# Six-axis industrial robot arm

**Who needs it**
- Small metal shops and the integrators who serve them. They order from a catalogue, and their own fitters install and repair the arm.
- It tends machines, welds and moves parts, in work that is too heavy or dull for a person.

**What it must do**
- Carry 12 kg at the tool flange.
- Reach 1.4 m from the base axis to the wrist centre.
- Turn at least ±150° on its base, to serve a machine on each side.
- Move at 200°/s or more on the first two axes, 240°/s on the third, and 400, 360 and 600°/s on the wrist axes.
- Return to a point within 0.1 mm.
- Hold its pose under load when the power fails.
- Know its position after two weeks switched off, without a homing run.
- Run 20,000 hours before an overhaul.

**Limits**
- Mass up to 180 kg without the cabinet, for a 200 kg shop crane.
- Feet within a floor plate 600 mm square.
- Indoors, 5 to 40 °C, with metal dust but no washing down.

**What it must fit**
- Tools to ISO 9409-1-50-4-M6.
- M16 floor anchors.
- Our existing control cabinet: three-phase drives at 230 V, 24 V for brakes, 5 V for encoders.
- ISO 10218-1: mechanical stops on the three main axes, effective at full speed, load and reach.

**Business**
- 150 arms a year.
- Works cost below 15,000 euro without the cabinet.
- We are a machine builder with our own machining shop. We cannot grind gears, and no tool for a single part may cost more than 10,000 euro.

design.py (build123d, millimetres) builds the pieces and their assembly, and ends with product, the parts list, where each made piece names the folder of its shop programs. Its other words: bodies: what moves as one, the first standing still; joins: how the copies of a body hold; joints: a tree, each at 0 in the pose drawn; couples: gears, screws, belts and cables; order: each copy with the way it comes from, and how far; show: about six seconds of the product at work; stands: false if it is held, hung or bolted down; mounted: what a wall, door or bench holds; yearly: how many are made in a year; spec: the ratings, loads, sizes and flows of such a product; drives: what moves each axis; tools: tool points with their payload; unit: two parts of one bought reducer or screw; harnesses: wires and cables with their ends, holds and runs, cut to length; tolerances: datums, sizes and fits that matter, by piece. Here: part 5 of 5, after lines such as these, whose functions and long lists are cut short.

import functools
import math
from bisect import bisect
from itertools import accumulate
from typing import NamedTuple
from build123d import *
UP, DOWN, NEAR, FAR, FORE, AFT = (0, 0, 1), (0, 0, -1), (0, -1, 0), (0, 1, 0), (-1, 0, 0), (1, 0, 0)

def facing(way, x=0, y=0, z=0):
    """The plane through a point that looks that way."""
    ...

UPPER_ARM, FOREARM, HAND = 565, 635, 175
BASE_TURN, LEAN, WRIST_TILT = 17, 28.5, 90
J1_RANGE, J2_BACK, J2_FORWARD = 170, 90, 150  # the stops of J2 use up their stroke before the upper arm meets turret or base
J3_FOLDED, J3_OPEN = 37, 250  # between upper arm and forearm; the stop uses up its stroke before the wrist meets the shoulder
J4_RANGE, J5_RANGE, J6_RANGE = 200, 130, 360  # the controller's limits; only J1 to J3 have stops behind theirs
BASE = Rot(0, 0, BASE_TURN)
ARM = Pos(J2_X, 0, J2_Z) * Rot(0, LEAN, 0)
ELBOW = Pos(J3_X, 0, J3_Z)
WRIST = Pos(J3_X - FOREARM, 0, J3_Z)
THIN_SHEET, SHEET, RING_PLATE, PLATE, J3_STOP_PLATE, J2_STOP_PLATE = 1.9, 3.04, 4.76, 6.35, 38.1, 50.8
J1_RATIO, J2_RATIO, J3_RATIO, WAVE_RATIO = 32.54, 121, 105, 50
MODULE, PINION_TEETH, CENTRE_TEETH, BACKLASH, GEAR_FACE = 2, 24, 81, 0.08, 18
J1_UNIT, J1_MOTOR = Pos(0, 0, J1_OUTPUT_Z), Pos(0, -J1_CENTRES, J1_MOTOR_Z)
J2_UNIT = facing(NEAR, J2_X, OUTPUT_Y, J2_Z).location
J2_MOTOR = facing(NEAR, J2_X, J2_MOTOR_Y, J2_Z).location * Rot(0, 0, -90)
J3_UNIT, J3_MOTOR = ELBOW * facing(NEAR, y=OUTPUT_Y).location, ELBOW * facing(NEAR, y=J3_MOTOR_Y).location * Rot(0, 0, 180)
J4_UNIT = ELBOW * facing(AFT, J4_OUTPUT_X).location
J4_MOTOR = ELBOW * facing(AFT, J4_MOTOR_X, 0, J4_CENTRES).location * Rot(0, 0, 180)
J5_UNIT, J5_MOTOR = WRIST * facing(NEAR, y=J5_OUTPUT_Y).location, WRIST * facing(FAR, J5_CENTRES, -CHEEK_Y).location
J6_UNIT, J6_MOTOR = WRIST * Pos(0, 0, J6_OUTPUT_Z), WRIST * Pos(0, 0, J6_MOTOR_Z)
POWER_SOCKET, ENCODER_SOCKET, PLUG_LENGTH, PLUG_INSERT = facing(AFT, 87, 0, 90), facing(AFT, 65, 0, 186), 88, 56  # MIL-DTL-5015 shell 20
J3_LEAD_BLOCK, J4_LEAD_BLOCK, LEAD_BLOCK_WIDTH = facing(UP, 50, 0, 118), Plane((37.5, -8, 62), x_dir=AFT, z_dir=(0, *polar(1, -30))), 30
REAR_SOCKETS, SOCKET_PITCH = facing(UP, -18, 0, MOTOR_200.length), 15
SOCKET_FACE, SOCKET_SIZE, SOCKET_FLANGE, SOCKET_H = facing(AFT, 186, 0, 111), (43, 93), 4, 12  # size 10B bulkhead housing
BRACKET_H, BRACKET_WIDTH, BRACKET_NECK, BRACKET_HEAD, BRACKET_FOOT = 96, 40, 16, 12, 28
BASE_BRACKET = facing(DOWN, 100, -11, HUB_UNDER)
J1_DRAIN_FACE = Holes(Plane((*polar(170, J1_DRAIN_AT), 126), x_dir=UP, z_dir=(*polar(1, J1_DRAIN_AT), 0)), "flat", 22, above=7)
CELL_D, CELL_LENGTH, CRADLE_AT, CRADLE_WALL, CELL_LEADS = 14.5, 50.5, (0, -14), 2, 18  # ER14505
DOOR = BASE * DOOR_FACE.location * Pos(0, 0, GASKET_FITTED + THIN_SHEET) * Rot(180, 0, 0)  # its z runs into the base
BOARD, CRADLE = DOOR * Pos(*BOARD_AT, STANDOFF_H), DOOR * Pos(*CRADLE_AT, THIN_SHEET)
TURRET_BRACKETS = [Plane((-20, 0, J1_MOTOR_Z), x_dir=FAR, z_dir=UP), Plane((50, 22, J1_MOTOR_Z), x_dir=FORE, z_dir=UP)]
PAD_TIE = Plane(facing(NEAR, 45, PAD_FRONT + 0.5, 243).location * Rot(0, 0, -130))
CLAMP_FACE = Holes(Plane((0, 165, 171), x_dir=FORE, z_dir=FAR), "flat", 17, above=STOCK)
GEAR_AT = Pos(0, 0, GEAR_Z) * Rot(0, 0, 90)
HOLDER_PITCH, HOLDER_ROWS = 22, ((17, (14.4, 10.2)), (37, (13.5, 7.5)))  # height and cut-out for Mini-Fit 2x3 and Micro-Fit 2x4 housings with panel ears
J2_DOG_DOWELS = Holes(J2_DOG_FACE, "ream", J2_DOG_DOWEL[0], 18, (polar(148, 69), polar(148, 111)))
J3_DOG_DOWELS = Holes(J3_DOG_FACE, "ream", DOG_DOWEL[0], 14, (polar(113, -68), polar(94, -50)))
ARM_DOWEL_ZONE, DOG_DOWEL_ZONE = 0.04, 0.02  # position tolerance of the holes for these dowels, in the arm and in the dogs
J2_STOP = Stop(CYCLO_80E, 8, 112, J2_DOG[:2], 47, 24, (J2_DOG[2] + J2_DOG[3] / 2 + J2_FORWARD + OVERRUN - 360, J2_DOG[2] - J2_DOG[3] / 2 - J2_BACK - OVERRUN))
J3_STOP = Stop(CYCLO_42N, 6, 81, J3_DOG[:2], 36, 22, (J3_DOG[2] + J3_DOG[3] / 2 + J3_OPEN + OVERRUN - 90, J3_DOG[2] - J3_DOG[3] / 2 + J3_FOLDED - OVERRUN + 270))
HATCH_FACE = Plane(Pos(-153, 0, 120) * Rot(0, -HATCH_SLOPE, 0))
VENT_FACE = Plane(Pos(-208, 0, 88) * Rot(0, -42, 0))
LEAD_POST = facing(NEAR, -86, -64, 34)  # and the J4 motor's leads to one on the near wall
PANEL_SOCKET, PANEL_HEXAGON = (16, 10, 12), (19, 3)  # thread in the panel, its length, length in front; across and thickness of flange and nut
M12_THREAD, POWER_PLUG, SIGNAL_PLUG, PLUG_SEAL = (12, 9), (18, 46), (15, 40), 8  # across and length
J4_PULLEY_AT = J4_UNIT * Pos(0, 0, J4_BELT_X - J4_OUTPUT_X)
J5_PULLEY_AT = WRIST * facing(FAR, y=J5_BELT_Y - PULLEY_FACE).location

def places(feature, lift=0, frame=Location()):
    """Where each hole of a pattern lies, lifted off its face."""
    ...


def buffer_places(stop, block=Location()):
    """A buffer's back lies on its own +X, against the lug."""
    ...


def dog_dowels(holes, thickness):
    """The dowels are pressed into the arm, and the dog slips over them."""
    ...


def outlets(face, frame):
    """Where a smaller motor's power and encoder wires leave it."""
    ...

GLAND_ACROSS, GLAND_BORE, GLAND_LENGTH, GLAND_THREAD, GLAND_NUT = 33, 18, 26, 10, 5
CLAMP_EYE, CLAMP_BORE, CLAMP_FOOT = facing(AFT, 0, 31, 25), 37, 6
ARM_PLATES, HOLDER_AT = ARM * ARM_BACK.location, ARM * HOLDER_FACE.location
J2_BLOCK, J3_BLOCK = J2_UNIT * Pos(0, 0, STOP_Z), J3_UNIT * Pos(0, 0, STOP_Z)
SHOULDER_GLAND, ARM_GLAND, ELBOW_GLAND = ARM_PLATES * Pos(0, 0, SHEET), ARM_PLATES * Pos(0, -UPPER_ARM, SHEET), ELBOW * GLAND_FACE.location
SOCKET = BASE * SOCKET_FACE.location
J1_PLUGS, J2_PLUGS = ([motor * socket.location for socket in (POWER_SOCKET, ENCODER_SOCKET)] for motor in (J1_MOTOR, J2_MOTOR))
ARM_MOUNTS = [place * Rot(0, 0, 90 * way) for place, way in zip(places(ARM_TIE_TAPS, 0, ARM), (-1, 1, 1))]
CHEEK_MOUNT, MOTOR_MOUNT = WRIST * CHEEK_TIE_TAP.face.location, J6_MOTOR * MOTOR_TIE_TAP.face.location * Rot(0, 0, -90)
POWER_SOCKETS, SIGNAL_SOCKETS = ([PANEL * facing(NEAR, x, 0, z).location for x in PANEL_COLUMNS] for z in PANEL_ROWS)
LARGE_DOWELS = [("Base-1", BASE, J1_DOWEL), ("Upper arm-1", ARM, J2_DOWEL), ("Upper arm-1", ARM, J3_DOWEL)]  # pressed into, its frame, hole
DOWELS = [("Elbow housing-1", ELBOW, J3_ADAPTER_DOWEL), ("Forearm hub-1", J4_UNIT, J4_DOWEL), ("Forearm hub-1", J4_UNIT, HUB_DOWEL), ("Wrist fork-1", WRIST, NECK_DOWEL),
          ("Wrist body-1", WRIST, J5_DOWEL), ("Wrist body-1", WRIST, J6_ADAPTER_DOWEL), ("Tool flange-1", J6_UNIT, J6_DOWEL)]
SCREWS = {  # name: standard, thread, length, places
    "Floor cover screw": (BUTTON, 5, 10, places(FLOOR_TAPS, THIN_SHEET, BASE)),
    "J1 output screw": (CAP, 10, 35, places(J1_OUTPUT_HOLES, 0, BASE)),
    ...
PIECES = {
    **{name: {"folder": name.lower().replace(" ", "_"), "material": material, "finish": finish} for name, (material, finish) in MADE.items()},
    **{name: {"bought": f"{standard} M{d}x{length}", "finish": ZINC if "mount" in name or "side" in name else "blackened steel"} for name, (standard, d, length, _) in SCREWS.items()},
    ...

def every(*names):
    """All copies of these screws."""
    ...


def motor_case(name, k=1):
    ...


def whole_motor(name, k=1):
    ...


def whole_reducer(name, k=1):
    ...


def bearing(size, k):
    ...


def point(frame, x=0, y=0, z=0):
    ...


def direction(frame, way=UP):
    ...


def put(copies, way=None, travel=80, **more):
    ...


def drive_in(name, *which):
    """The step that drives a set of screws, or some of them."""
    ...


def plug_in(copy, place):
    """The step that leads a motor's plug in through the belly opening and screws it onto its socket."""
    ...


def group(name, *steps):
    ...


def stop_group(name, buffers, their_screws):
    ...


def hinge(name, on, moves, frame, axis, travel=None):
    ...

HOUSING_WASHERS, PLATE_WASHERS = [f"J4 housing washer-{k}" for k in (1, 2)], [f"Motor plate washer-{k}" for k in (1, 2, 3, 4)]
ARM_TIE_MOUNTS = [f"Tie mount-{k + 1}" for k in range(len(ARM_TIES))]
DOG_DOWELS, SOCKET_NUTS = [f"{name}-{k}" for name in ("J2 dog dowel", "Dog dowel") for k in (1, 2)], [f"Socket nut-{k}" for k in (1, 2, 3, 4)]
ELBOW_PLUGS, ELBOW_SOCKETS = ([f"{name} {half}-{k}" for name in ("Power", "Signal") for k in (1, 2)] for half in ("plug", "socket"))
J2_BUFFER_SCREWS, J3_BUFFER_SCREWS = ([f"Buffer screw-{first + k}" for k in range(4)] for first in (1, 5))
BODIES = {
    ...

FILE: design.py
    "wrist": ["Wrist body-1", "Wrist reducer output-1", "Trunnion-1", "Large bearing inner ring-2", "J6 motor adapter-1", *motor_case("Wrist motor", 2), "Wrist reducer case-2",
              "Dowel-5", "Dowel-6", "Tie mount-6", *every("Motor tie screw", "J5 output screw", "Trunnion screw", "Wrist plug", "J6 motor screw", "J6 case screw")],
    "J6 rotor": ["Wrist motor rotor-2", "Wrist reducer input-2", "J6 spacer-1", "End washer-2", "Generator screw-2"],
    "flange": ["Tool flange-1", "Dowel-7", "Wrist reducer output-2", *every("Tool flange screw")],
}

# The turret is warmed to drop over its large bearing. The small bearings' fixed outer rings are bedded in retaining compound, which cures in line after the screws are tight.
# The J5 bearing is pressed onto the trunnion by its inner ring. The J5 case screws and the trunnion's are tightened last, after the wrist has been swung from end to end.
# Reducer faces without an O-ring and the arm's plates are bedded in liquid sealant. Grease goes in last, with the far plug out: J1 is filled from the base until it shows
# on the turret, J2 and J3 from their motor side until it shows at the upper arm. A fifth is then drawn off before the plugs go in: warm grease needs that air.
# Belts go on with their motors at the near end of the slots, and are tensioned with a spring balance. The J4 belt is hung on its large pulley through the belly,
# and guided onto the small one through the hatch.
ORDER = [
    put("Base-1"), put("J1 stop pin-1", UP, 120), put("Large dowel-1", UP), put("J1 cable tube-1", UP), put("J1 tube O-ring-1", UP, 130),
    group("J1 unit", put(whole_reducer("J1 reducer")), put("J1 case O-ring-1", UP), put("Centre gear-1", UP), drive_in("Centre gear screw"), put(bearing("Large", 1), UP)),
    group("turret", put("Turret-1"), put("J1 lip seal-1", DOWN, 120), put("@J1 unit", DOWN, 120), drive_in("J1 case screw"), put("J1 stop dog-1", DOWN), drive_in("J1 dog screw")),
    put("@turret", UP, 150), drive_in("J1 output screw"),
    put("Cable bracket-1", DOWN, 130), drive_in("Base bracket screw"), drive_in("Earth screw"), drive_in("Base side screw"), put("J1 drain plug-1", direction(BASE * J1_DRAIN_FACE.face.location)),
    put("Dust collar-1", UP), put("Loom boot-1", UP), put(["Cable bracket-2", "Cable bracket-3"], UP, 200), drive_in("Turret bracket screw"), *[drive_in("Grease plug", k) for k in (1, 2, 3, 4)],
    put("Conduit clamp-1", FAR), drive_in("Conduit clamp screw"), put("Tie mount-5", NEAR), drive_in("Turret tie screw"),
    group("J1 motor", put(whole_motor("Main motor", 1)), put("Main motor O-ring-1", DOWN), put("J1 pinion-1", DOWN), put("Pinion washer-1", DOWN), drive_in("Pinion screw")),
    put("@J1 motor", UP), drive_in("J1 motor screw"),
    group("J2 unit", put(whole_reducer("J2 reducer")[:2]), put("J2 case O-ring-1", NEAR)),
    put("@J2 unit", FAR, 130), drive_in("J2 case screw"),
    stop_group("J2 stop", buffer_places(J2_STOP, J2_BLOCK), J2_BUFFER_SCREWS),
    put("@J2 stop", FAR), drive_in("J2 stop screw"),
    group("J2 motor", put(whole_motor("Main motor", 2)), put("Main motor O-ring-2", FAR), put("J2 reducer input-1", FAR), drive_in("J2 gear screw")),
    put("@J2 motor", NEAR, 160), drive_in("J2 motor screw"),
    group("upper arm", put("Upper arm-1"), put([*DOG_DOWELS, "Large dowel-2", "Large dowel-3"], NEAR), put(["J2 stop dog-1", "J3 stop dog-1"], NEAR), drive_in("J2 dog screw"),
          drive_in("J3 dog screw"), put(ARM_TIE_MOUNTS, FAR), drive_in("Arm tie screw"), drive_in("Arm earth screw"), drive_in("Outlet plug"),
          put("Plug holder-1", FAR), drive_in("Holder screw"), put(["Zero plug-1", "Zero plug-2"], FAR)),
    put("@upper arm", FAR), put("J2 load ring-1", FAR), drive_in("J2 output screw"),
    group("J3 motor", put(whole_motor("J3 motor")), put("J3 motor O-ring-1", FAR), put("J3 reducer input-1", FAR), drive_in("J3 gear screw"),
          put("J3 motor adapter-1", FAR), drive_in("J3 motor screw"), drive_in("J3 grease plug", 1), drive_in("J3 grease plug", 2)),
    group("J3 unit", put(whole_reducer("J3 reducer")[:2]), put("J3 case O-ring-1", NEAR)),
    stop_group("J3 stop", buffer_places(J3_STOP, J3_BLOCK), J3_BUFFER_SCREWS),
    group("J4 unit", put(whole_reducer("J4 reducer")), put("J4 pulley-1", AFT), drive_in("J4 pulley screw")),
    group("J4 shaft", put("J4 drive shaft-1"), put(bearing("Small", 2), FORE), put(bearing("Small", 1), FORE)),
    group("J4 drive", put(whole_motor("J4 motor")), put("@J4 shaft", FORE), drive_in("J4 shaft set screw"), put("J4 drive housing-1", FORE, 110),
          drive_in("J4 motor screw"), put("Key-1", direction(J4_MOTOR, AFT)), put("Motor pulley-1", FORE), drive_in("Pulley set screw", 1)),
    group("elbow", put("Elbow housing-1"), put("@J4 unit", FORE, 110), drive_in("J4 case screw"), put("J4 belt-1", path=[[35, 0, 0], [0, 0, -220]]), put("J4 edge trim-1", AFT, 120),
          put("@J4 drive", AFT, 250), put(HOUSING_WASHERS, AFT, 150), drive_in("J4 housing screw"), put("Belt guard-1", path=[[32, 0, 0], [0, 0, -220]]), drive_in("Guard screw"),
          drive_in("Elbow earth screw"), put("Dowel-1", FAR), put("@J3 motor", FAR, 230), drive_in("J3 adapter screw"),
          put("@J3 unit", FAR), drive_in("J3 case screw"), put("@J3 stop", FAR), drive_in("J3 stop screw"),
          put("Cable gland-3", FAR), put("J3 edge trim-1", NEAR), put("Vent plug-1", VENT_FACE.z_dir), drive_in("Load mount screw"),
          put("Belt hatch-1", HATCH_FACE.z_dir), drive_in("Hatch screw")),
    put("@elbow", NEAR), put("J3 load ring-1", FAR), drive_in("J3 output screw"),
    group("forearm hub", put("Forearm hub-1"), put("J4 cable tube-1", FORE, 120), put("Dowel-2", AFT), put("Dowel-3", FORE)),
    put("@forearm hub", FORE, 110), drive_in("Hub screw"),
    group("J5 input", put("J5 input shaft-1"), put(bearing("Small", 4), FAR), put("J5 inner spacer-1", FAR), put("Wave washer-1", FAR), put("J5 outer spacer-1", FAR),
          put(bearing("Small", 3), FAR), put("J5 bearing cap-1", FAR), put("Shim ring-1", FAR), put("Key-2", AFT), put("Wrist reducer input-1", FAR), put("End washer-1", FAR),
          drive_in("Generator screw", 1), put("J5 pulley-1", NEAR), drive_in("J5 pulley screw")),
    group("J5 motor", put(whole_motor("Wrist motor", 1)), put("J5 motor plate-1", NEAR), drive_in("J5 motor screw"), put("Motor pulley-2", NEAR), drive_in("Pulley set screw", 2)),
    group("J6 motor", put(whole_motor("Wrist motor", 2)), put("J6 motor adapter-1", DOWN), drive_in("J6 motor screw"), put("Tie mount-6", UP), drive_in("Motor tie screw"),
          put("J6 spacer-1", DOWN), put("Wrist reducer input-2", DOWN), put("End washer-2", DOWN), drive_in("Generator screw", 2)),
    group("wrist body", put("Wrist body-1"), put("Dowel-5", NEAR), put("Dowel-6", DOWN)),
    group("tool flange", put("Tool flange-1"), put("Dowel-7", UP)),
    group("trunnion", put("Trunnion-1"), put(bearing("Large", 2), NEAR)),
    group("wrist", put("Wrist fork-1"), put("@wrist body", FORE, 140), put(whole_reducer("Wrist reducer", 1)[:2], NEAR), put("@J5 input", NEAR),
          drive_in("J5 case screw"), drive_in("J5 output screw"), put("@trunnion", FAR), drive_in("Trunnion screw"), put("@J5 motor", NEAR, 130), put(PLATE_WASHERS, NEAR),
          drive_in("Motor plate screw"), put("J5 belt-1", in_place="threaded"), put("@J6 motor", DOWN, 130), put(whole_reducer("Wrist reducer", 2)[:2], DOWN), drive_in("J6 case screw"),
          put("@tool flange", DOWN), drive_in("Tool flange screw"), put("Tie mount-4", FAR), drive_in("Cheek tie screw"), drive_in("Fork plug", 1), drive_in("Fork plug", 2),
          drive_in("Fork earth screw"), put("Zero plug-3", FAR), put("Dowel-4", AFT), put("Forearm tube-1", AFT), drive_in("Spigot screw"),
          *[drive_in("Neck screw", k) for k in (1, 2, 3, 4)]),
    put("@wrist", FORE), put(every("Forearm screw")[:6], path=[[-40, 0, 0], [0, 0, -120]]), put(every("Forearm screw")[6:], path=[[-40, 0, 0], [0, 0, 180]]),
    drive_in("Hose mount screw"), drive_in("Wrist plug"),
    group("shoulder gland", put("Shoulder gland plate-1"), put("Cable gland-1", FAR), put("Gland nut-1", NEAR)),
    group("elbow gland", put("Elbow gland plate-1"), put("Cable gland-2", FAR), put("Gland nut-2", NEAR)),
    put(["Base connector-1", "Contact insert-1"], direction(SOCKET)), drive_in("Connector screw"), put("Connector hood-1", direction(SOCKET)), put("Conduit elbow-1", direction(SOCKET)),
    group("sockets", put("Socket bracket-1"), put(ELBOW_SOCKETS, NEAR), put(SOCKET_NUTS, FAR)),
    put("@sockets", DOWN, 100), drive_in("Socket bracket screw"), *map(plug_in, ELBOW_PLUGS, POWER_SOCKETS + SIGNAL_SOCKETS),
    put(["Motor plug-1", "Motor plug-2"], AFT), put(["Motor plug-3", "Motor plug-4"], DOWN, 30),
    put("@shoulder gland", FAR), put("@elbow gland", FAR), drive_in("Gland plate screw"), put("Plug hatch-1", FAR), drive_in("Plug hatch screw"),
    group("battery door", put("Battery door-1"), put(["Standoff-1", "Standoff-2"], direction(DOOR, DOWN)), put("Battery board-1", direction(DOOR)), drive_in("Board screw"),
          put("Backup cell-1", direction(DOOR)), put("Backup cell-2", direction(DOOR)), put("Cell cradle-1", direction(DOOR)), drive_in("Cradle screw"),
          put(["Cradle nut-1", "Cradle nut-2"], direction(DOOR))),
    put("Door gasket-1", direction(DOOR, DOWN)), put("@battery door", direction(DOOR, DOWN)), drive_in("Door screw"),
    put("Floor cover-1", DOWN, 20), drive_in("Floor cover screw"), put("Belly cover-1", DOWN), drive_in("Belly screw"), drive_in("Belly plug"),
    put("Cover gasket-1", NEAR), put("Wrist cover-1", NEAR), drive_in("Near cover screw"), drive_in("Front cover screw", 1),
    put("Cover gasket-2", FAR), put("Wrist cover-2", FAR), drive_in("Far cover screw"), drive_in("Front cover screw", 2),
]

# Supply, all from the cabinet through the base connector; its two-channel stop circuit cuts the drives and drops the brakes.
#   Motors: six servo drives, 230 V three-phase; J1 and J2 11 A, J3 5.5 A, J4 2.8 A, J5 and J6 1.6 A; U, V, W and PE to each power plug, as loose wires that bear twist.
#   Brakes: six switched 24 V outputs, 0.9 to 0.3 A, in the same plugs.
#   Encoders: 5 V, 0.15 A and serial data from each drive, in two screened pairs; 3.6 V from the battery board on two wires.
#     Each screen runs from the encoder's frame contact to the connector's screen clamps, through a contact of its own in every plug; over J5 a frame wire carries it on.
#   Earth: a bonding conductor runs from the connector by way of upper arm and elbow to the fork, beside the PE wires of J1 to J5; J6 takes its PE from the fork.
#     Each lug has a screw of its own on bare metal, with a serrated washer that isn't drawn
# The looms are made and tested on the bench, and part at plug pairs in the holder under the plug hatch, over the belly opening and under the far wrist cover;
# their housings pass the glands one by one.
# Only the crimped contacts of the base connector and of the four panel sockets are clicked into their inserts after threading.
AXIS_WIRES = {1: (2.5, 11, 0.9), 2: (2.5, 11, 0.9), 3: (1, 5.5, 0.5), 4: (0.75, 2.8, 0.3), 5: (0.75, 1.6, 0.3), 6: (0.75, 1.6, 0.3)}  # mm2, amps of motor and brake
POWER_PINS = (("U", "red"), ("V", "white"), ("W", "black"), ("BRAKE+", "orange"), ("BRAKE-", "grey"))
PAIRS, BATTERY_PINS = ((("5V", "red"), ("0V", "black")), (("DATA+", "blue"), ("DATA-", "violet"))), (("BAT+", "pink"), ("BAT-", "brown"))
BRAKE_WIRE, PE_PIN, FIRST_BATTERY_PIN, UPPER_AXES = 0.34, 6, 7, (3, 4, 5, 6)
BASE_CONTACTS = [  # the 16 A module, the 4 A module, the earth terminals, the screen clamps
    *[f"J{axis} {net}" for axis in AXIS_WIRES for net, _ in POWER_PINS[:3]], "J1 PE", "J2 PE",
    *[f"J{axis} {net}" for nets in (POWER_PINS[3:], *PAIRS) for axis in AXIS_WIRES for net, _ in nets],
    "base PE", "arm PE", *[f"J{axis} SCREEN {k}" for axis in AXIS_WIRES for k in (1, 2)],
]


def pin_of(end, net, pin):
    """A net's contact in the base connector, or its pin in any other plug."""
    return str(BASE_CONTACTS.index(net) + 1 if end == "base" else pin)


def contact(end, net, pin=1):
    return f"{end}.{pin_of(end, net, pin)}"


def earth_wire(start, end, size):
    return ["PE", start, end, f"{size} mm2 PTFE flex green-yellow"]


def motor_earth(axis, start):
    return earth_wire(start, f"power{axis}.{PE_PIN}", AXIS_WIRES[axis][0])


def motor_wires(axis, start):
    size, amps, brake_amps = AXIS_WIRES[axis]
    return [[f"J{axis} {net}", contact(start, f"J{axis} {net}", pin), f"power{axis}.{pin}", f"{size if pin < 4 else BRAKE_WIRE} mm2 PTFE flex {colour}",
             amps if pin < 4 else brake_amps] for pin, (net, colour) in enumerate(POWER_PINS, 1)]


def battery_wires(axis, start):
    first = 2 * axis - 1 if start == "battery" else FIRST_BATTERY_PIN
    return [[net, f"{start}.{first + k}", f"encoder{axis}.{FIRST_BATTERY_PIN + k}", f"0.14 mm2 PTFE flex {colour}", 0.001] for k, (net, colour) in enumerate(BATTERY_PINS)]


def encoder_cables(axis, start):
    return [{"kind": "1x2x0.14 screened robot cable", "d": 2.9, "from": start, "to": f"encoder{axis}",
             "cores": [[f"J{axis} {net}", pin_of(start, f"J{axis} {net}", pin), str(pin), colour, 0.15 * net.endswith("V")]
                       for pin, (net, colour) in enumerate((*pair, (f"SCREEN {k + 1}", "screen")), 3 * k + 1)]} for k, pair in enumerate(PAIRS)]


def socket(on, by, frame, row=AFT, **more):
    return {"on": on, "by": by, "at": point(frame), "out": direction(frame), "row": direction(frame, row), **more}


def wrist_ends(axis, motor):
    return {f"{kind}{axis}": socket(f"Wrist motor encoder-{axis - 4}", by, place) for kind, by, place in zip(INLINE, ("Micro-Fit 2x3", "Micro-Fit 2x4"), outlets(REAR_SOCKETS, motor))}


def inline(on, kind, frame, mates=None):
    """One half of a plug pair that stands in a holder or lies against a link; the second half faces the other way."""
    return socket(on, INLINE[kind], frame * Rot(180 * bool(mates), 0, 0), keyed="coded housings, marked with their axis", **({"mates": mates} if mates else {}))


def lug(screw, k, out):
    place = SCREWS[screw][3][k - 1]
    return {"on": f"{screw}-{k}", "by": f"ring M{SCREWS[screw][1]}", "at": point(place), "out": out, "row": direction(place)}


def tie(on, frame, at, along):
    return {"tie": on, "at": point(frame, *at), "along": direction(frame, along)}


def gland_hold(copy, frame):
    return {"by": copy, "at": point(frame, z=GLAND_LENGTH / 2), "along": direction(frame)}


def run(cover, *via, **more):
    return {"via": list(via), "cover": cover, **more}


def tail(shortest, kind, axis):
    """From a tie to the plug holder: the upper row and the outer columns lie further off."""
    return shortest + 5 * (kind == "encoder") + 5 * (axis in (3, 6))


BRAID, SLEEVE, GREY, CONDUIT = "braid", "sleeve", "anthracite conduit 11", "conduit 27"  # the grey runs lie in smooth hoses
INLINE = {"power": "Mini-Fit 2x3", "encoder": "Micro-Fit 2x4"}
M12 = {"power": ("Power", "M12 power 6", POWER_PLUG, POWER_SOCKETS), "encoder": ("Signal", "M12 8", SIGNAL_PLUG, SIGNAL_SOCKETS)}
MARKED = "coded inserts, marked with their axis"
ARM_PAIRS = {(kind, axis): HOLDER_AT * facing(FAR, HOLDER_PITCH * (axis - 4.5), THIN_SHEET, row).location for kind, (row, _) in zip(INLINE, HOLDER_ROWS) for axis in UPPER_AXES}
WRIST_PAIRS = {kind: WRIST * facing(AFT, 106, 76, z).location for kind, z in zip(INLINE, (13, -2))}
LOWER_LOOM = {
    "name": "Lower loom", "after": "Motor plug-4",
    "ends": {
        "base": socket("Base connector-1", f"heavy-duty {len(BASE_CONTACTS)}", SOCKET * facing(DOWN, z=SOCKET_FLANGE).location, FAR, drawn="Contact insert-1", amps=16,
                       fitted_in_place=True),
        **{name: lug("Earth screw", k, direction(BASE, FAR)) for k, name in enumerate(("base earth", "earth3", "earth4", "earth5"), 1)},
        "arm earth": lug("Arm earth screw", 1, direction(ARM, UP)),
        "battery": {"board": "Battery board-1", "ref": "J3"},
        **{f"{kind}{axis}": socket(f"Main motor {part}-{axis}", by, plugs[k] * Pos(0, 0, PLUG_INSERT), drawn=f"Motor plug-{2 * axis + k - 1}", keyed="inserts turned to different keyways")
           for axis, plugs in ((1, J1_PLUGS), (2, J2_PLUGS)) for k, (kind, part, by) in enumerate((("power", "stator", "M23 6"), ("encoder", "encoder", "M23 8")))},
        **{f"{kind}{axis}": inline("Plug holder-1", kind, place) for (kind, axis), place in ARM_PAIRS.items()},
    },
    "holds": {
        "under J1": tie("Cable bracket-1", BASE * BASE_BRACKET.location, (14, -11, BRACKET_H - BRACKET_HEAD / 2), FORE),
        "over J1": tie("Cable bracket-2", TURRET_BRACKETS[0].location, (0, -17, 76), UP),
        "crown": tie("Cable bracket-3", TURRET_BRACKETS[1].location, (-28, 4, BRACKET_H + 17), (-0.72, 0.35, -0.6)),
        **{f"pad {kind}": tie("Tie mount-5", PAD_TIE.location, (15, across, 18), (0.96, 0, 0.28)) for kind, across in (("power", -8), ("encoder", 8))},
        "turret side": {"by": "Conduit clamp-1", "at": point(CLAMP_FACE.face.location * CLAMP_EYE.location), "along": FORE},
        "shoulder": gland_hold("Cable gland-1", SHOULDER_GLAND), "arm root": tie("Tie mount-1", ARM_MOUNTS[0], (15, 0, 18), AFT),
        "arm middle": tie("Tie mount-2", ARM_MOUNTS[1], (15, 0, 18), AFT),
    },
    "runs": [
        ["base", 125, point(BASE, 148, 0, 76), "under J1"],
        ["base", 140, point(BASE, 152, 14, 103), point(BASE, 136, 55, 98), "base earth"],
        *[[f"earth{axis}", 110 + 14 * axis, point(BASE, 143 - 14 * axis, 52, 90), point(BASE, 140, 25, 38), "under J1"] for axis in (3, 4, 5)],
        run(BRAID, "under J1", 440, point(BASE, 148, -25, 30), point(BASE, 110, -80, 40), point(BASE, 0, -105, 50), point(BASE, -100, -50, 70), "battery"),
        run(BRAID, "under J1", 420, point(BASE, 25, 0, 35), [0, 0, 120], [0, 0, 260], "over J1"),
        run(GREY, "over J1", 503, [-5, -12, 400], [85, -20, 480], [190, -40, 474], [258, -75, 410], [215, -102, 361], "power1"),
        run(GREY, "over J1", 520, [-10, 10, 400], [75, 5, 490], [170, -20, 522], [236, -65, 495], [195, -102, 457], "encoder1"),
        run(GREY, "over J1", 558, [-22, -18, 405], [5, -28, 475], [65, -55, 500], [100, -110, 487], [111, -150, 425], [90, -170, 320], "pad power"),
        run(GREY, "pad power", 306, [-50, -178, 186], [-120, -132, 176], [-180, -90, 186], "power2"),
        run(GREY, "over J1", 608, [-28, 0, 405], [-5, -12, 472], [69, -42, 508], [115, -105, 490], [131, -150, 430], [115, -175, 330], "pad encoder"),
        run(GREY, "pad encoder", 303, [-40, -198, 174], [-110, -190, 170], [-175, -178, 200], "encoder2"),
        run(SLEEVE, "over J1", 120, [5, 10, 378], [40, 22, 396], "crown"),
        run(CONDUIT, "crown", 585, [140, 0, 330], [205, 10, 270], [238, 62, 215], [174, 158, 180], [80, 188, 194], "turret side"),
        run(SLEEVE, "turret side", 520, [-80, 225, 200], [-155, 300, 245], [-190, 345, 330], [-195, 290, 378], "shoulder"),
        run(BRAID, "shoulder", 135, point(ARM, 0, 180, 35), "arm root", 184, "arm middle"),
        *[["arm middle", tail(85, kind, axis), f"{kind}{axis}"] for kind, axis in ARM_PAIRS],
        ["arm middle", 75, point(ARM, 20, 160, 325), "arm earth"],
    ],
    "wires": [
        *[wire for axis in AXIS_WIRES for wire in motor_wires(axis, "base") + battery_wires(axis, "battery")],
        *[motor_earth(axis, contact("base" if axis < 3 else f"earth{axis}", f"J{axis} PE")) for axis in (1, 2, 3, 4, 5)],
        earth_wire(contact("base", "base PE"), "base earth.1", 4), earth_wire(contact("base", "arm PE"), "arm earth.1", 2.5),
    ],
    "cables": [cable for axis in AXIS_WIRES for cable in encoder_cables(axis, "base")],
}
UPPER_LOOM = {
    "name": "Upper loom", "after": "Motor plug-4",
    "ends": {
        **{f"arm {kind}{axis}": inline("Plug holder-1", kind, place, f"Lower loom.{kind}{axis}") for (kind, axis), place in ARM_PAIRS.items()},
        "arm earth": lug("Arm earth screw", 2, direction(ARM, DOWN)),
        **{f"elbow earth{k}": lug("Elbow earth screw", k, FORE) for k in (1, 2)}, **{f"fork earth{k}": lug("Fork earth screw", k, AFT) for k in (1, 2)},
        **{f"{kind}{axis}": socket("Socket bracket-1", by, place * facing(DOWN, z=-PANEL_SOCKET[1]).location, drawn=f"{name} socket-{axis - 2}", keyed=MARKED, fitted_in_place=True)
           for kind, (name, by, _, sockets) in M12.items() for axis, place in enumerate(sockets, 3)},
        **wrist_ends(5, J5_MOTOR), **{f"{kind}6": inline("Wrist fork-1", kind, place) for kind, place in WRIST_PAIRS.items()},
    },
    "holds": {
        "arm end": tie("Tie mount-3", ARM_MOUNTS[2], (15, 0, 18), AFT),
        "arm top": gland_hold("Cable gland-2", ARM_GLAND), "elbow": gland_hold("Cable gland-3", ELBOW_GLAND),
        "elbow post": tie("Elbow housing-1", ELBOW, (-87, 26, 33), (0.3, -0.6, -0.7)), "fork post": tie("Wrist fork-1", WRIST, (168, 58, -2), (-0.7, 0.7, 0)),
    },
    "runs": [
        *[[f"arm {kind}{axis}", tail(105, kind, axis), "arm end"] for kind, axis in ARM_PAIRS],
        ["arm earth", 115, point(ARM, -30, 170, 440), "arm end"],
        run(BRAID, "arm end", 115, point(ARM, 0, 180, 530), "arm top"),
        run(SLEEVE, "arm top", 475, point(ELBOW, -22, 315, 13), point(ELBOW, -93, 320, 56), point(ELBOW_GLAND, z=110), "elbow", 110, point(ELBOW, -110, 50, 62), "elbow post"),
        *[run(SLEEVE, "elbow post", length + 5 * k, point(place, 0, 16, -out), f"{kind}{k + 3}")
          for kind, length, out in zip(INLINE, (70, 110), (25, 34)) for k, place in enumerate(M12[kind][3])],
        ["elbow post", 160, point(ELBOW, -68, 18, -30), point(ELBOW, -35, 20, -76), "elbow earth1"],
        ["elbow earth2", 210, point(ELBOW, -40, -14, -72), point(ELBOW, -95, 25, -5), point(ELBOW, -103, 40, 38), "elbow post"],
        run(BRAID, "elbow post", 462, point(ELBOW, -98, 4, 3), point(ELBOW, -135), point(ELBOW, -260), point(WRIST, 230), point(WRIST, 190, 28), "fork post"),
        *[["fork post", 75, point(WRIST, 138, 76, z), f"{kind}5"] for kind, z in zip(INLINE, (5, -5))],
        *[["fork post", 60, f"{kind}6"] for kind in INLINE],
        ["fork post", 85, point(WRIST, 135, 76, -25), "fork earth2"], ["fork earth1", 62, point(WRIST, 132, 76, 26), "power6"],
    ],
    "wires": [
        *[wire for axis in UPPER_AXES for wire in motor_wires(axis, f"arm power{axis}") + battery_wires(axis, f"arm encoder{axis}")],
        *[motor_earth(axis, f"arm power{axis}.{PE_PIN}" if axis < 6 else "fork earth1.1") for axis in UPPER_AXES],
        earth_wire("arm earth.1", "elbow earth1.1", 2.5), earth_wire("elbow earth2.1", "fork earth2.1", 1.5),
    ],
    "cables": [cable for axis in UPPER_AXES for cable in encoder_cables(axis, f"arm encoder{axis}")],
}


def motor_lead(axis, kind, outlet, *via, **holds):
    """A lead of J3 or J4 as it comes on its motor, to its plug over the belly opening."""
    (name, by, (_, length), sockets), end = M12[kind], f"{kind}{axis}"
    cores = ({"wires": [*motor_wires(axis, "plug"), motor_earth(axis, f"plug.{PE_PIN}")]} if kind == "power" else
             {"wires": battery_wires(axis, "plug"), "cables": encoder_cables(axis, "plug")})
    return {"name": f"J{axis} {kind} lead", "after": ELBOW_PLUGS[-1], "runs": [run(SLEEVE, end, *via, "plug")], "holds": holds, **cores,
            "ends": {end: socket("J3 motor brake-1" if axis == 3 else "J4 motor stator-1", "mould", outlet),
                     "plug": socket(f"{name} socket-{axis - 2}", by, sockets[axis - 3] * Pos(0, 0, PANEL_SOCKET[2] + length - PLUG_SEAL), drawn=f"{name} plug-{axis - 2}", keyed=MARKED)}}


J3_OUTLETS = [J3_MOTOR * J3_LEAD_BLOCK.location * facing((0, side, 0), 0, side * LEAD_BLOCK_WIDTH / 2, z).location for side, z in ((-1, 10), (1, 42))]
J4_OUTLETS = outlets(J4_LEAD_BLOCK, J4_MOTOR)
J4_LEAD_TIES = [tie("Elbow housing-1", ELBOW, LEAD_POST.origin + (10, y, -4), (-0.35, -0.7, -0.6)) for y in (-8, 2)]
MOTOR_LEADS = [
    motor_lead(3, "power", J3_OUTLETS[0], 130, point(ELBOW, -66, -86, 34), point(ELBOW, -92, -86, 5)),
    motor_lead(3, "encoder", J3_OUTLETS[1], 245, point(ELBOW, -40, -106, -37), point(ELBOW, -12, -96, -49), point(ELBOW, 8, -68, -52), point(ELBOW, -15, -50, -53),
               point(ELBOW, -50, -66, -57), point(ELBOW, -82, -72, -54)),
    motor_lead(4, "power", J4_OUTLETS[0], 135, point(ELBOW, -40, -44, 52), "post", 95, point(ELBOW, -66, -82, -6), post=J4_LEAD_TIES[0]),
    motor_lead(4, "encoder", J4_OUTLETS[1], 130, point(ELBOW, -40, -36, 53), "post", 125, point(ELBOW, -78, -78, -10), point(ELBOW, -70, -72, -42), post=J4_LEAD_TIES[1]),
]


def j6_lead(kind, side, to_motor, wires):
    """J6 crosses J5 in thin single wires, which twist along the axis between a tie on the cheek and one on the motor. The first is closed with the hand straight, at mid travel.
    They are plugged and tied to the motor on the bench, and drawn out through the trunnion as it goes in."""
    end, x = f"{kind}6", 3.2 * side
    return {"name": f"J6 {kind} lead", "after": "Generator screw-2", "wires": wires,
            "ends": {end: wrist_ends(6, J6_MOTOR)[end], kind: {**inline("Wrist fork-1", kind, WRIST_PAIRS[kind], f"Upper loom.{end}"), "after": UPPER_LOOM["after"]}},
            "holds": {"cheek": {**tie("Tie mount-4", CHEEK_MOUNT, (15, -x, 13), FORE), "after": "Cheek tie screw-1"}, "motor": tie("Tie mount-6", MOTOR_MOUNT, (15, -x, 13), AFT)},
            "runs": [run("twisted", kind, 32, "cheek", 175, point(WRIST, 28, 92, x), point(WRIST, 4 - x, 72, x), point(WRIST, -x, 30, 10), "motor",
                         to_motor, point(WRIST, -2 * x, -27, 26), point(WRIST, -8 - x, -14, 40 - x), end)]}


# Each encoder pair of J6 is twisted with a frame wire, which joins the screens on its two sides.
J6_ENCODER_WIRES = [[net, f"encoder.{pin}", f"encoder6.{pin}", f"0.14 mm2 PTFE flex {colour.replace('screen', 'white')}", amps]
                    for cable in encoder_cables(6, "encoder") for net, pin, _, colour, amps in cable["cores"]]
J6_LEADS = [j6_lead("power", 1, 75, [*motor_wires(6, "power"), motor_earth(6, f"power.{PE_PIN}")]), j6_lead("encoder", -1, 100, J6_ENCODER_WIRES + battery_wires(6, "encoder"))]
CELL_HARNESSES = [{
    "name": f"Cell {letter}", "after": "Cradle nut-2",
    "ends": {"cell": socket(f"Backup cell-{k}", "lead", CRADLE * Pos(CELL_LEADS, (k - 1.5) * CELL_D, CELL_D), pitch=2),
             "board": {"board": "Battery board-1", "ref": f"J{k}", "keyed": "labelled A and B; either cell serves either socket"}},
    "runs": [["cell", length, point(DOOR, 30 - 8 * k, 3, 62 - 10 * k), "board"]],
    "wires": [[f"CELL_{letter}", "cell.1", "board.1", "AWG26 red", 0.001], ["BAT-", "cell.2", "board.2", "AWG26 black", 0.001]],
} for k, letter, length in ((1, "A", 95), (2, "B", 65))]


def dowel_bores(zone, *patterns):
    """Both dowels of a stop dog are round, so that they share a crash; each pair of holes is reamed in one set-up to close positions."""
    return [{"at": point(place), "size": "H7", "position": zone} for holes in patterns for place in places(holes, -holes.depth / 2)]


def dog_tolerances(dowels):
    """A dog's datums are the face it lies on, and its two dowel holes."""
    seat, bores = point(places(dowels, -dowels.depth)[0], x=0.7 * dowels.d), dowel_bores(DOG_DOWEL_ZONE, dowels)
    return {"datums": [seat, *[bore["at"] for bore in bores]], "features": bores}


TOLERANCES = {
    "Upper arm": {"features": dowel_bores(ARM_DOWEL_ZONE, J2_DOG_DOWELS, J3_DOG_DOWELS)},
    "J2 stop dog": dog_tolerances(dog_dowels(J2_DOG_DOWELS, J2_STOP_PLATE)),
    "J3 stop dog": dog_tolerances(dog_dowels(J3_DOG_DOWELS, J3_STOP_PLATE)),
}

product = {
    "name": "Six-axis industrial robot arm, 12 kg",
    "yearly": 150,
    "pieces": PIECES,
    "bodies": BODIES,
    "joins": [  # round dowels, standoffs and the lip seal come with their oversize, and are drawn without it
        ["J1 lip seal-1", "Turret-1", "press"], ["Large bearing outer ring-1", "Turret-1", "press"], ["Large bearing inner ring-1", "Centre gear-1", "press"],
        ["Large bearing inner ring-2", "Trunnion-1", "press"],
        *[[f"Small bearing inner ring-{k}", "J4 drive shaft-1" if k < 3 else "J5 input shaft-1", "press"] for k in (1, 2, 3, 4)],
        *[[f"Small bearing outer ring-{k}", "J4 drive housing-1" if k < 3 else "J5 bearing cap-1", "glue"] for k in (1, 2, 3)],
        ["J1 stop pin-1", "Base-1", "press"],
        *[[f"{name}-{k}", link, "press"] for name, rows in (("Dowel", DOWELS), ("Large dowel", LARGE_DOWELS)) for k, (link, *_) in enumerate(rows, 1)],
        *[[copy, "Upper arm-1", "press"] for copy in DOG_DOWELS], *[[f"Standoff-{k}", "Battery door-1", "press"] for k in (1, 2)],
        ["J4 cable tube-1", "Forearm hub-1", "press"], ["Vent plug-1", "Elbow housing-1", "press"],
        *[[f"Zero plug-{k}", "Upper arm-1" if k < 3 else "Wrist fork-1", "press"] for k in (1, 2, 3)],
        ["J3 edge trim-1", "Elbow housing-1", "glue"], ["J4 edge trim-1", "Elbow housing-1", "glue"], ["Dust collar-1", "Turret-1", "glue"],
        ["Loom boot-1", "Dust collar-1", "glue"],
    ],
    "joints": [
        hinge("J1", "base", "turret", J1_UNIT, UP, [BASE_TURN - J1_RANGE, BASE_TURN + J1_RANGE]),
        hinge("J2", "turret", "upper arm", J2_UNIT, NEAR, [LEAN - J2_BACK, LEAN + J2_FORWARD]),
        hinge("J3", "upper arm", "elbow", J3_UNIT, NEAR, [90 - LEAN - J3_OPEN, 90 - LEAN - J3_FOLDED]),
        hinge("J4", "elbow", "forearm", J4_UNIT, FORE, [-J4_RANGE, J4_RANGE]),
        hinge("J5", "forearm", "wrist", J5_UNIT, NEAR, [-J5_RANGE - WRIST_TILT, J5_RANGE - WRIST_TILT]),
        hinge("J6", "wrist", "flange", J6_UNIT, DOWN, [-J6_RANGE, J6_RANGE]),
        hinge("J1 input", "turret", "J1 input", GEAR_AT, UP), hinge("J1 rotor", "turret", "J1 rotor", J1_MOTOR, UP),
        hinge("J2 rotor", "turret", "J2 rotor", J2_MOTOR, NEAR), hinge("J3 rotor", "elbow", "J3 rotor", J3_MOTOR, NEAR),
        hinge("J4 input", "elbow", "J4 input", J4_PULLEY_AT, FORE), hinge("J4 rotor", "elbow", "J4 rotor", J4_MOTOR, FORE),
        hinge("J5 input", "forearm", "J5 input", J5_PULLEY_AT, NEAR), hinge("J5 rotor", "forearm", "J5 rotor", J5_MOTOR, NEAR),
        hinge("J6 rotor", "wrist", "J6 rotor", J6_MOTOR, DOWN),
    ],
    "couples": [
        {"follows": "J1 input", "drive": "J1", "ratio": -J1_RATIO, "between": ["J1 reducer input-1", "J1 reducer output-1"], "unit": True},
        {"follows": "J1 rotor", "drive": "J1 input", "ratio": -CENTRE_TEETH / PINION_TEETH, "between": ["J1 pinion-1", "Centre gear-1"]},
        {"follows": "J2 rotor", "drive": "J2", "ratio": J2_RATIO, "between": ["J2 reducer input-1", "J2 reducer output-1"], "unit": True},
        {"follows": "J3 rotor", "drive": "J3", "ratio": -J3_RATIO, "between": ["J3 reducer input-1", "J3 reducer output-1"], "unit": True},
        {"follows": "J4 input", "drive": "J4", "ratio": -WAVE_RATIO, "between": ["J4 reducer input-1", "J4 reducer output-1"], "unit": True},
        {"follows": "J4 rotor", "drive": "J4 input", "between": ["Motor pulley-1", "J4 pulley-1"], "belt": "J4 belt-1"},
        {"follows": "J5 input", "drive": "J5", "ratio": -WAVE_RATIO, "between": ["Wrist reducer input-1", "Wrist reducer output-1"], "unit": True},
        {"follows": "J5 rotor", "drive": "J5 input", "between": ["Motor pulley-2", "J5 pulley-1"], "belt": "J5 belt-1"},
        {"follows": "J6 rotor", "drive": "J6", "ratio": -WAVE_RATIO, "between": ["Wrist reducer input-2", "Wrist reducer output-2"], "unit": True},
    ],
    "drives": [
        {"joint": joint, "by": [f"{motor} stator-{k}", f"{motor} rotor-{k}"], "rated": rated, "peak": peak, "speed": speed, "brake": True}
        for joint, motor, k, rated, peak, speed in (("J1", "Main motor", 1, 490, 1225, 240), ("J2", "Main motor", 2, 620, 1800, 240), ("J3", "J3 motor", 1, 265, 790, 285),
                                                    ("J4", "J4 motor", 1, 51, 127, 480), ("J5", "Wrist motor", 1, 33, 73, 412), ("J6", "Wrist motor", 2, 22, 66, 705))
    ],
    "tools": [{"on": "Tool flange-1", "at": point(WRIST, z=-HAND), "payload_kg": 12}],
    "harnesses": [LOWER_LOOM, UPPER_LOOM, *MOTOR_LEADS, *J6_LEADS, *CELL_HARNESSES],
    "tolerances": TOLERANCES,
    "order": ORDER,
    "show": [
        {"move": {"J1": 50, "J2": 65, "J3": -35, "J5": -30}, "seconds": 1.4},
        {"move": {"J2": 78, "J3": -32, "J5": -46, "J6": 90}, "seconds": 0.7},
        {"move": {"J1": -10, "J2": 25, "J3": -50, "J4": 180, "J5": -135, "J6": -90}, "seconds": 1.5},
        {"move": {"J1": -125, "J2": 75, "J3": -35, "J4": 0, "J5": -40, "J6": -270}, "seconds": 1.5},
        {"move": {"J1": 0, "J2": 0, "J3": 0, "J5": 0, "J6": 0}, "seconds": 1.4},
    ],
    "stands": False,  # on six M16 anchors, inside a fence
    "mounted": ["Base-1"],
    "spec": {"grams": 150000, "volts": 230, "mates": [["Tool flange-1", "PCD 50"]], "loads": [{"on": "Tool flange-1", "newtons": 120, "way": DOWN, "at": point(WRIST, z=-HAND)}]},
}
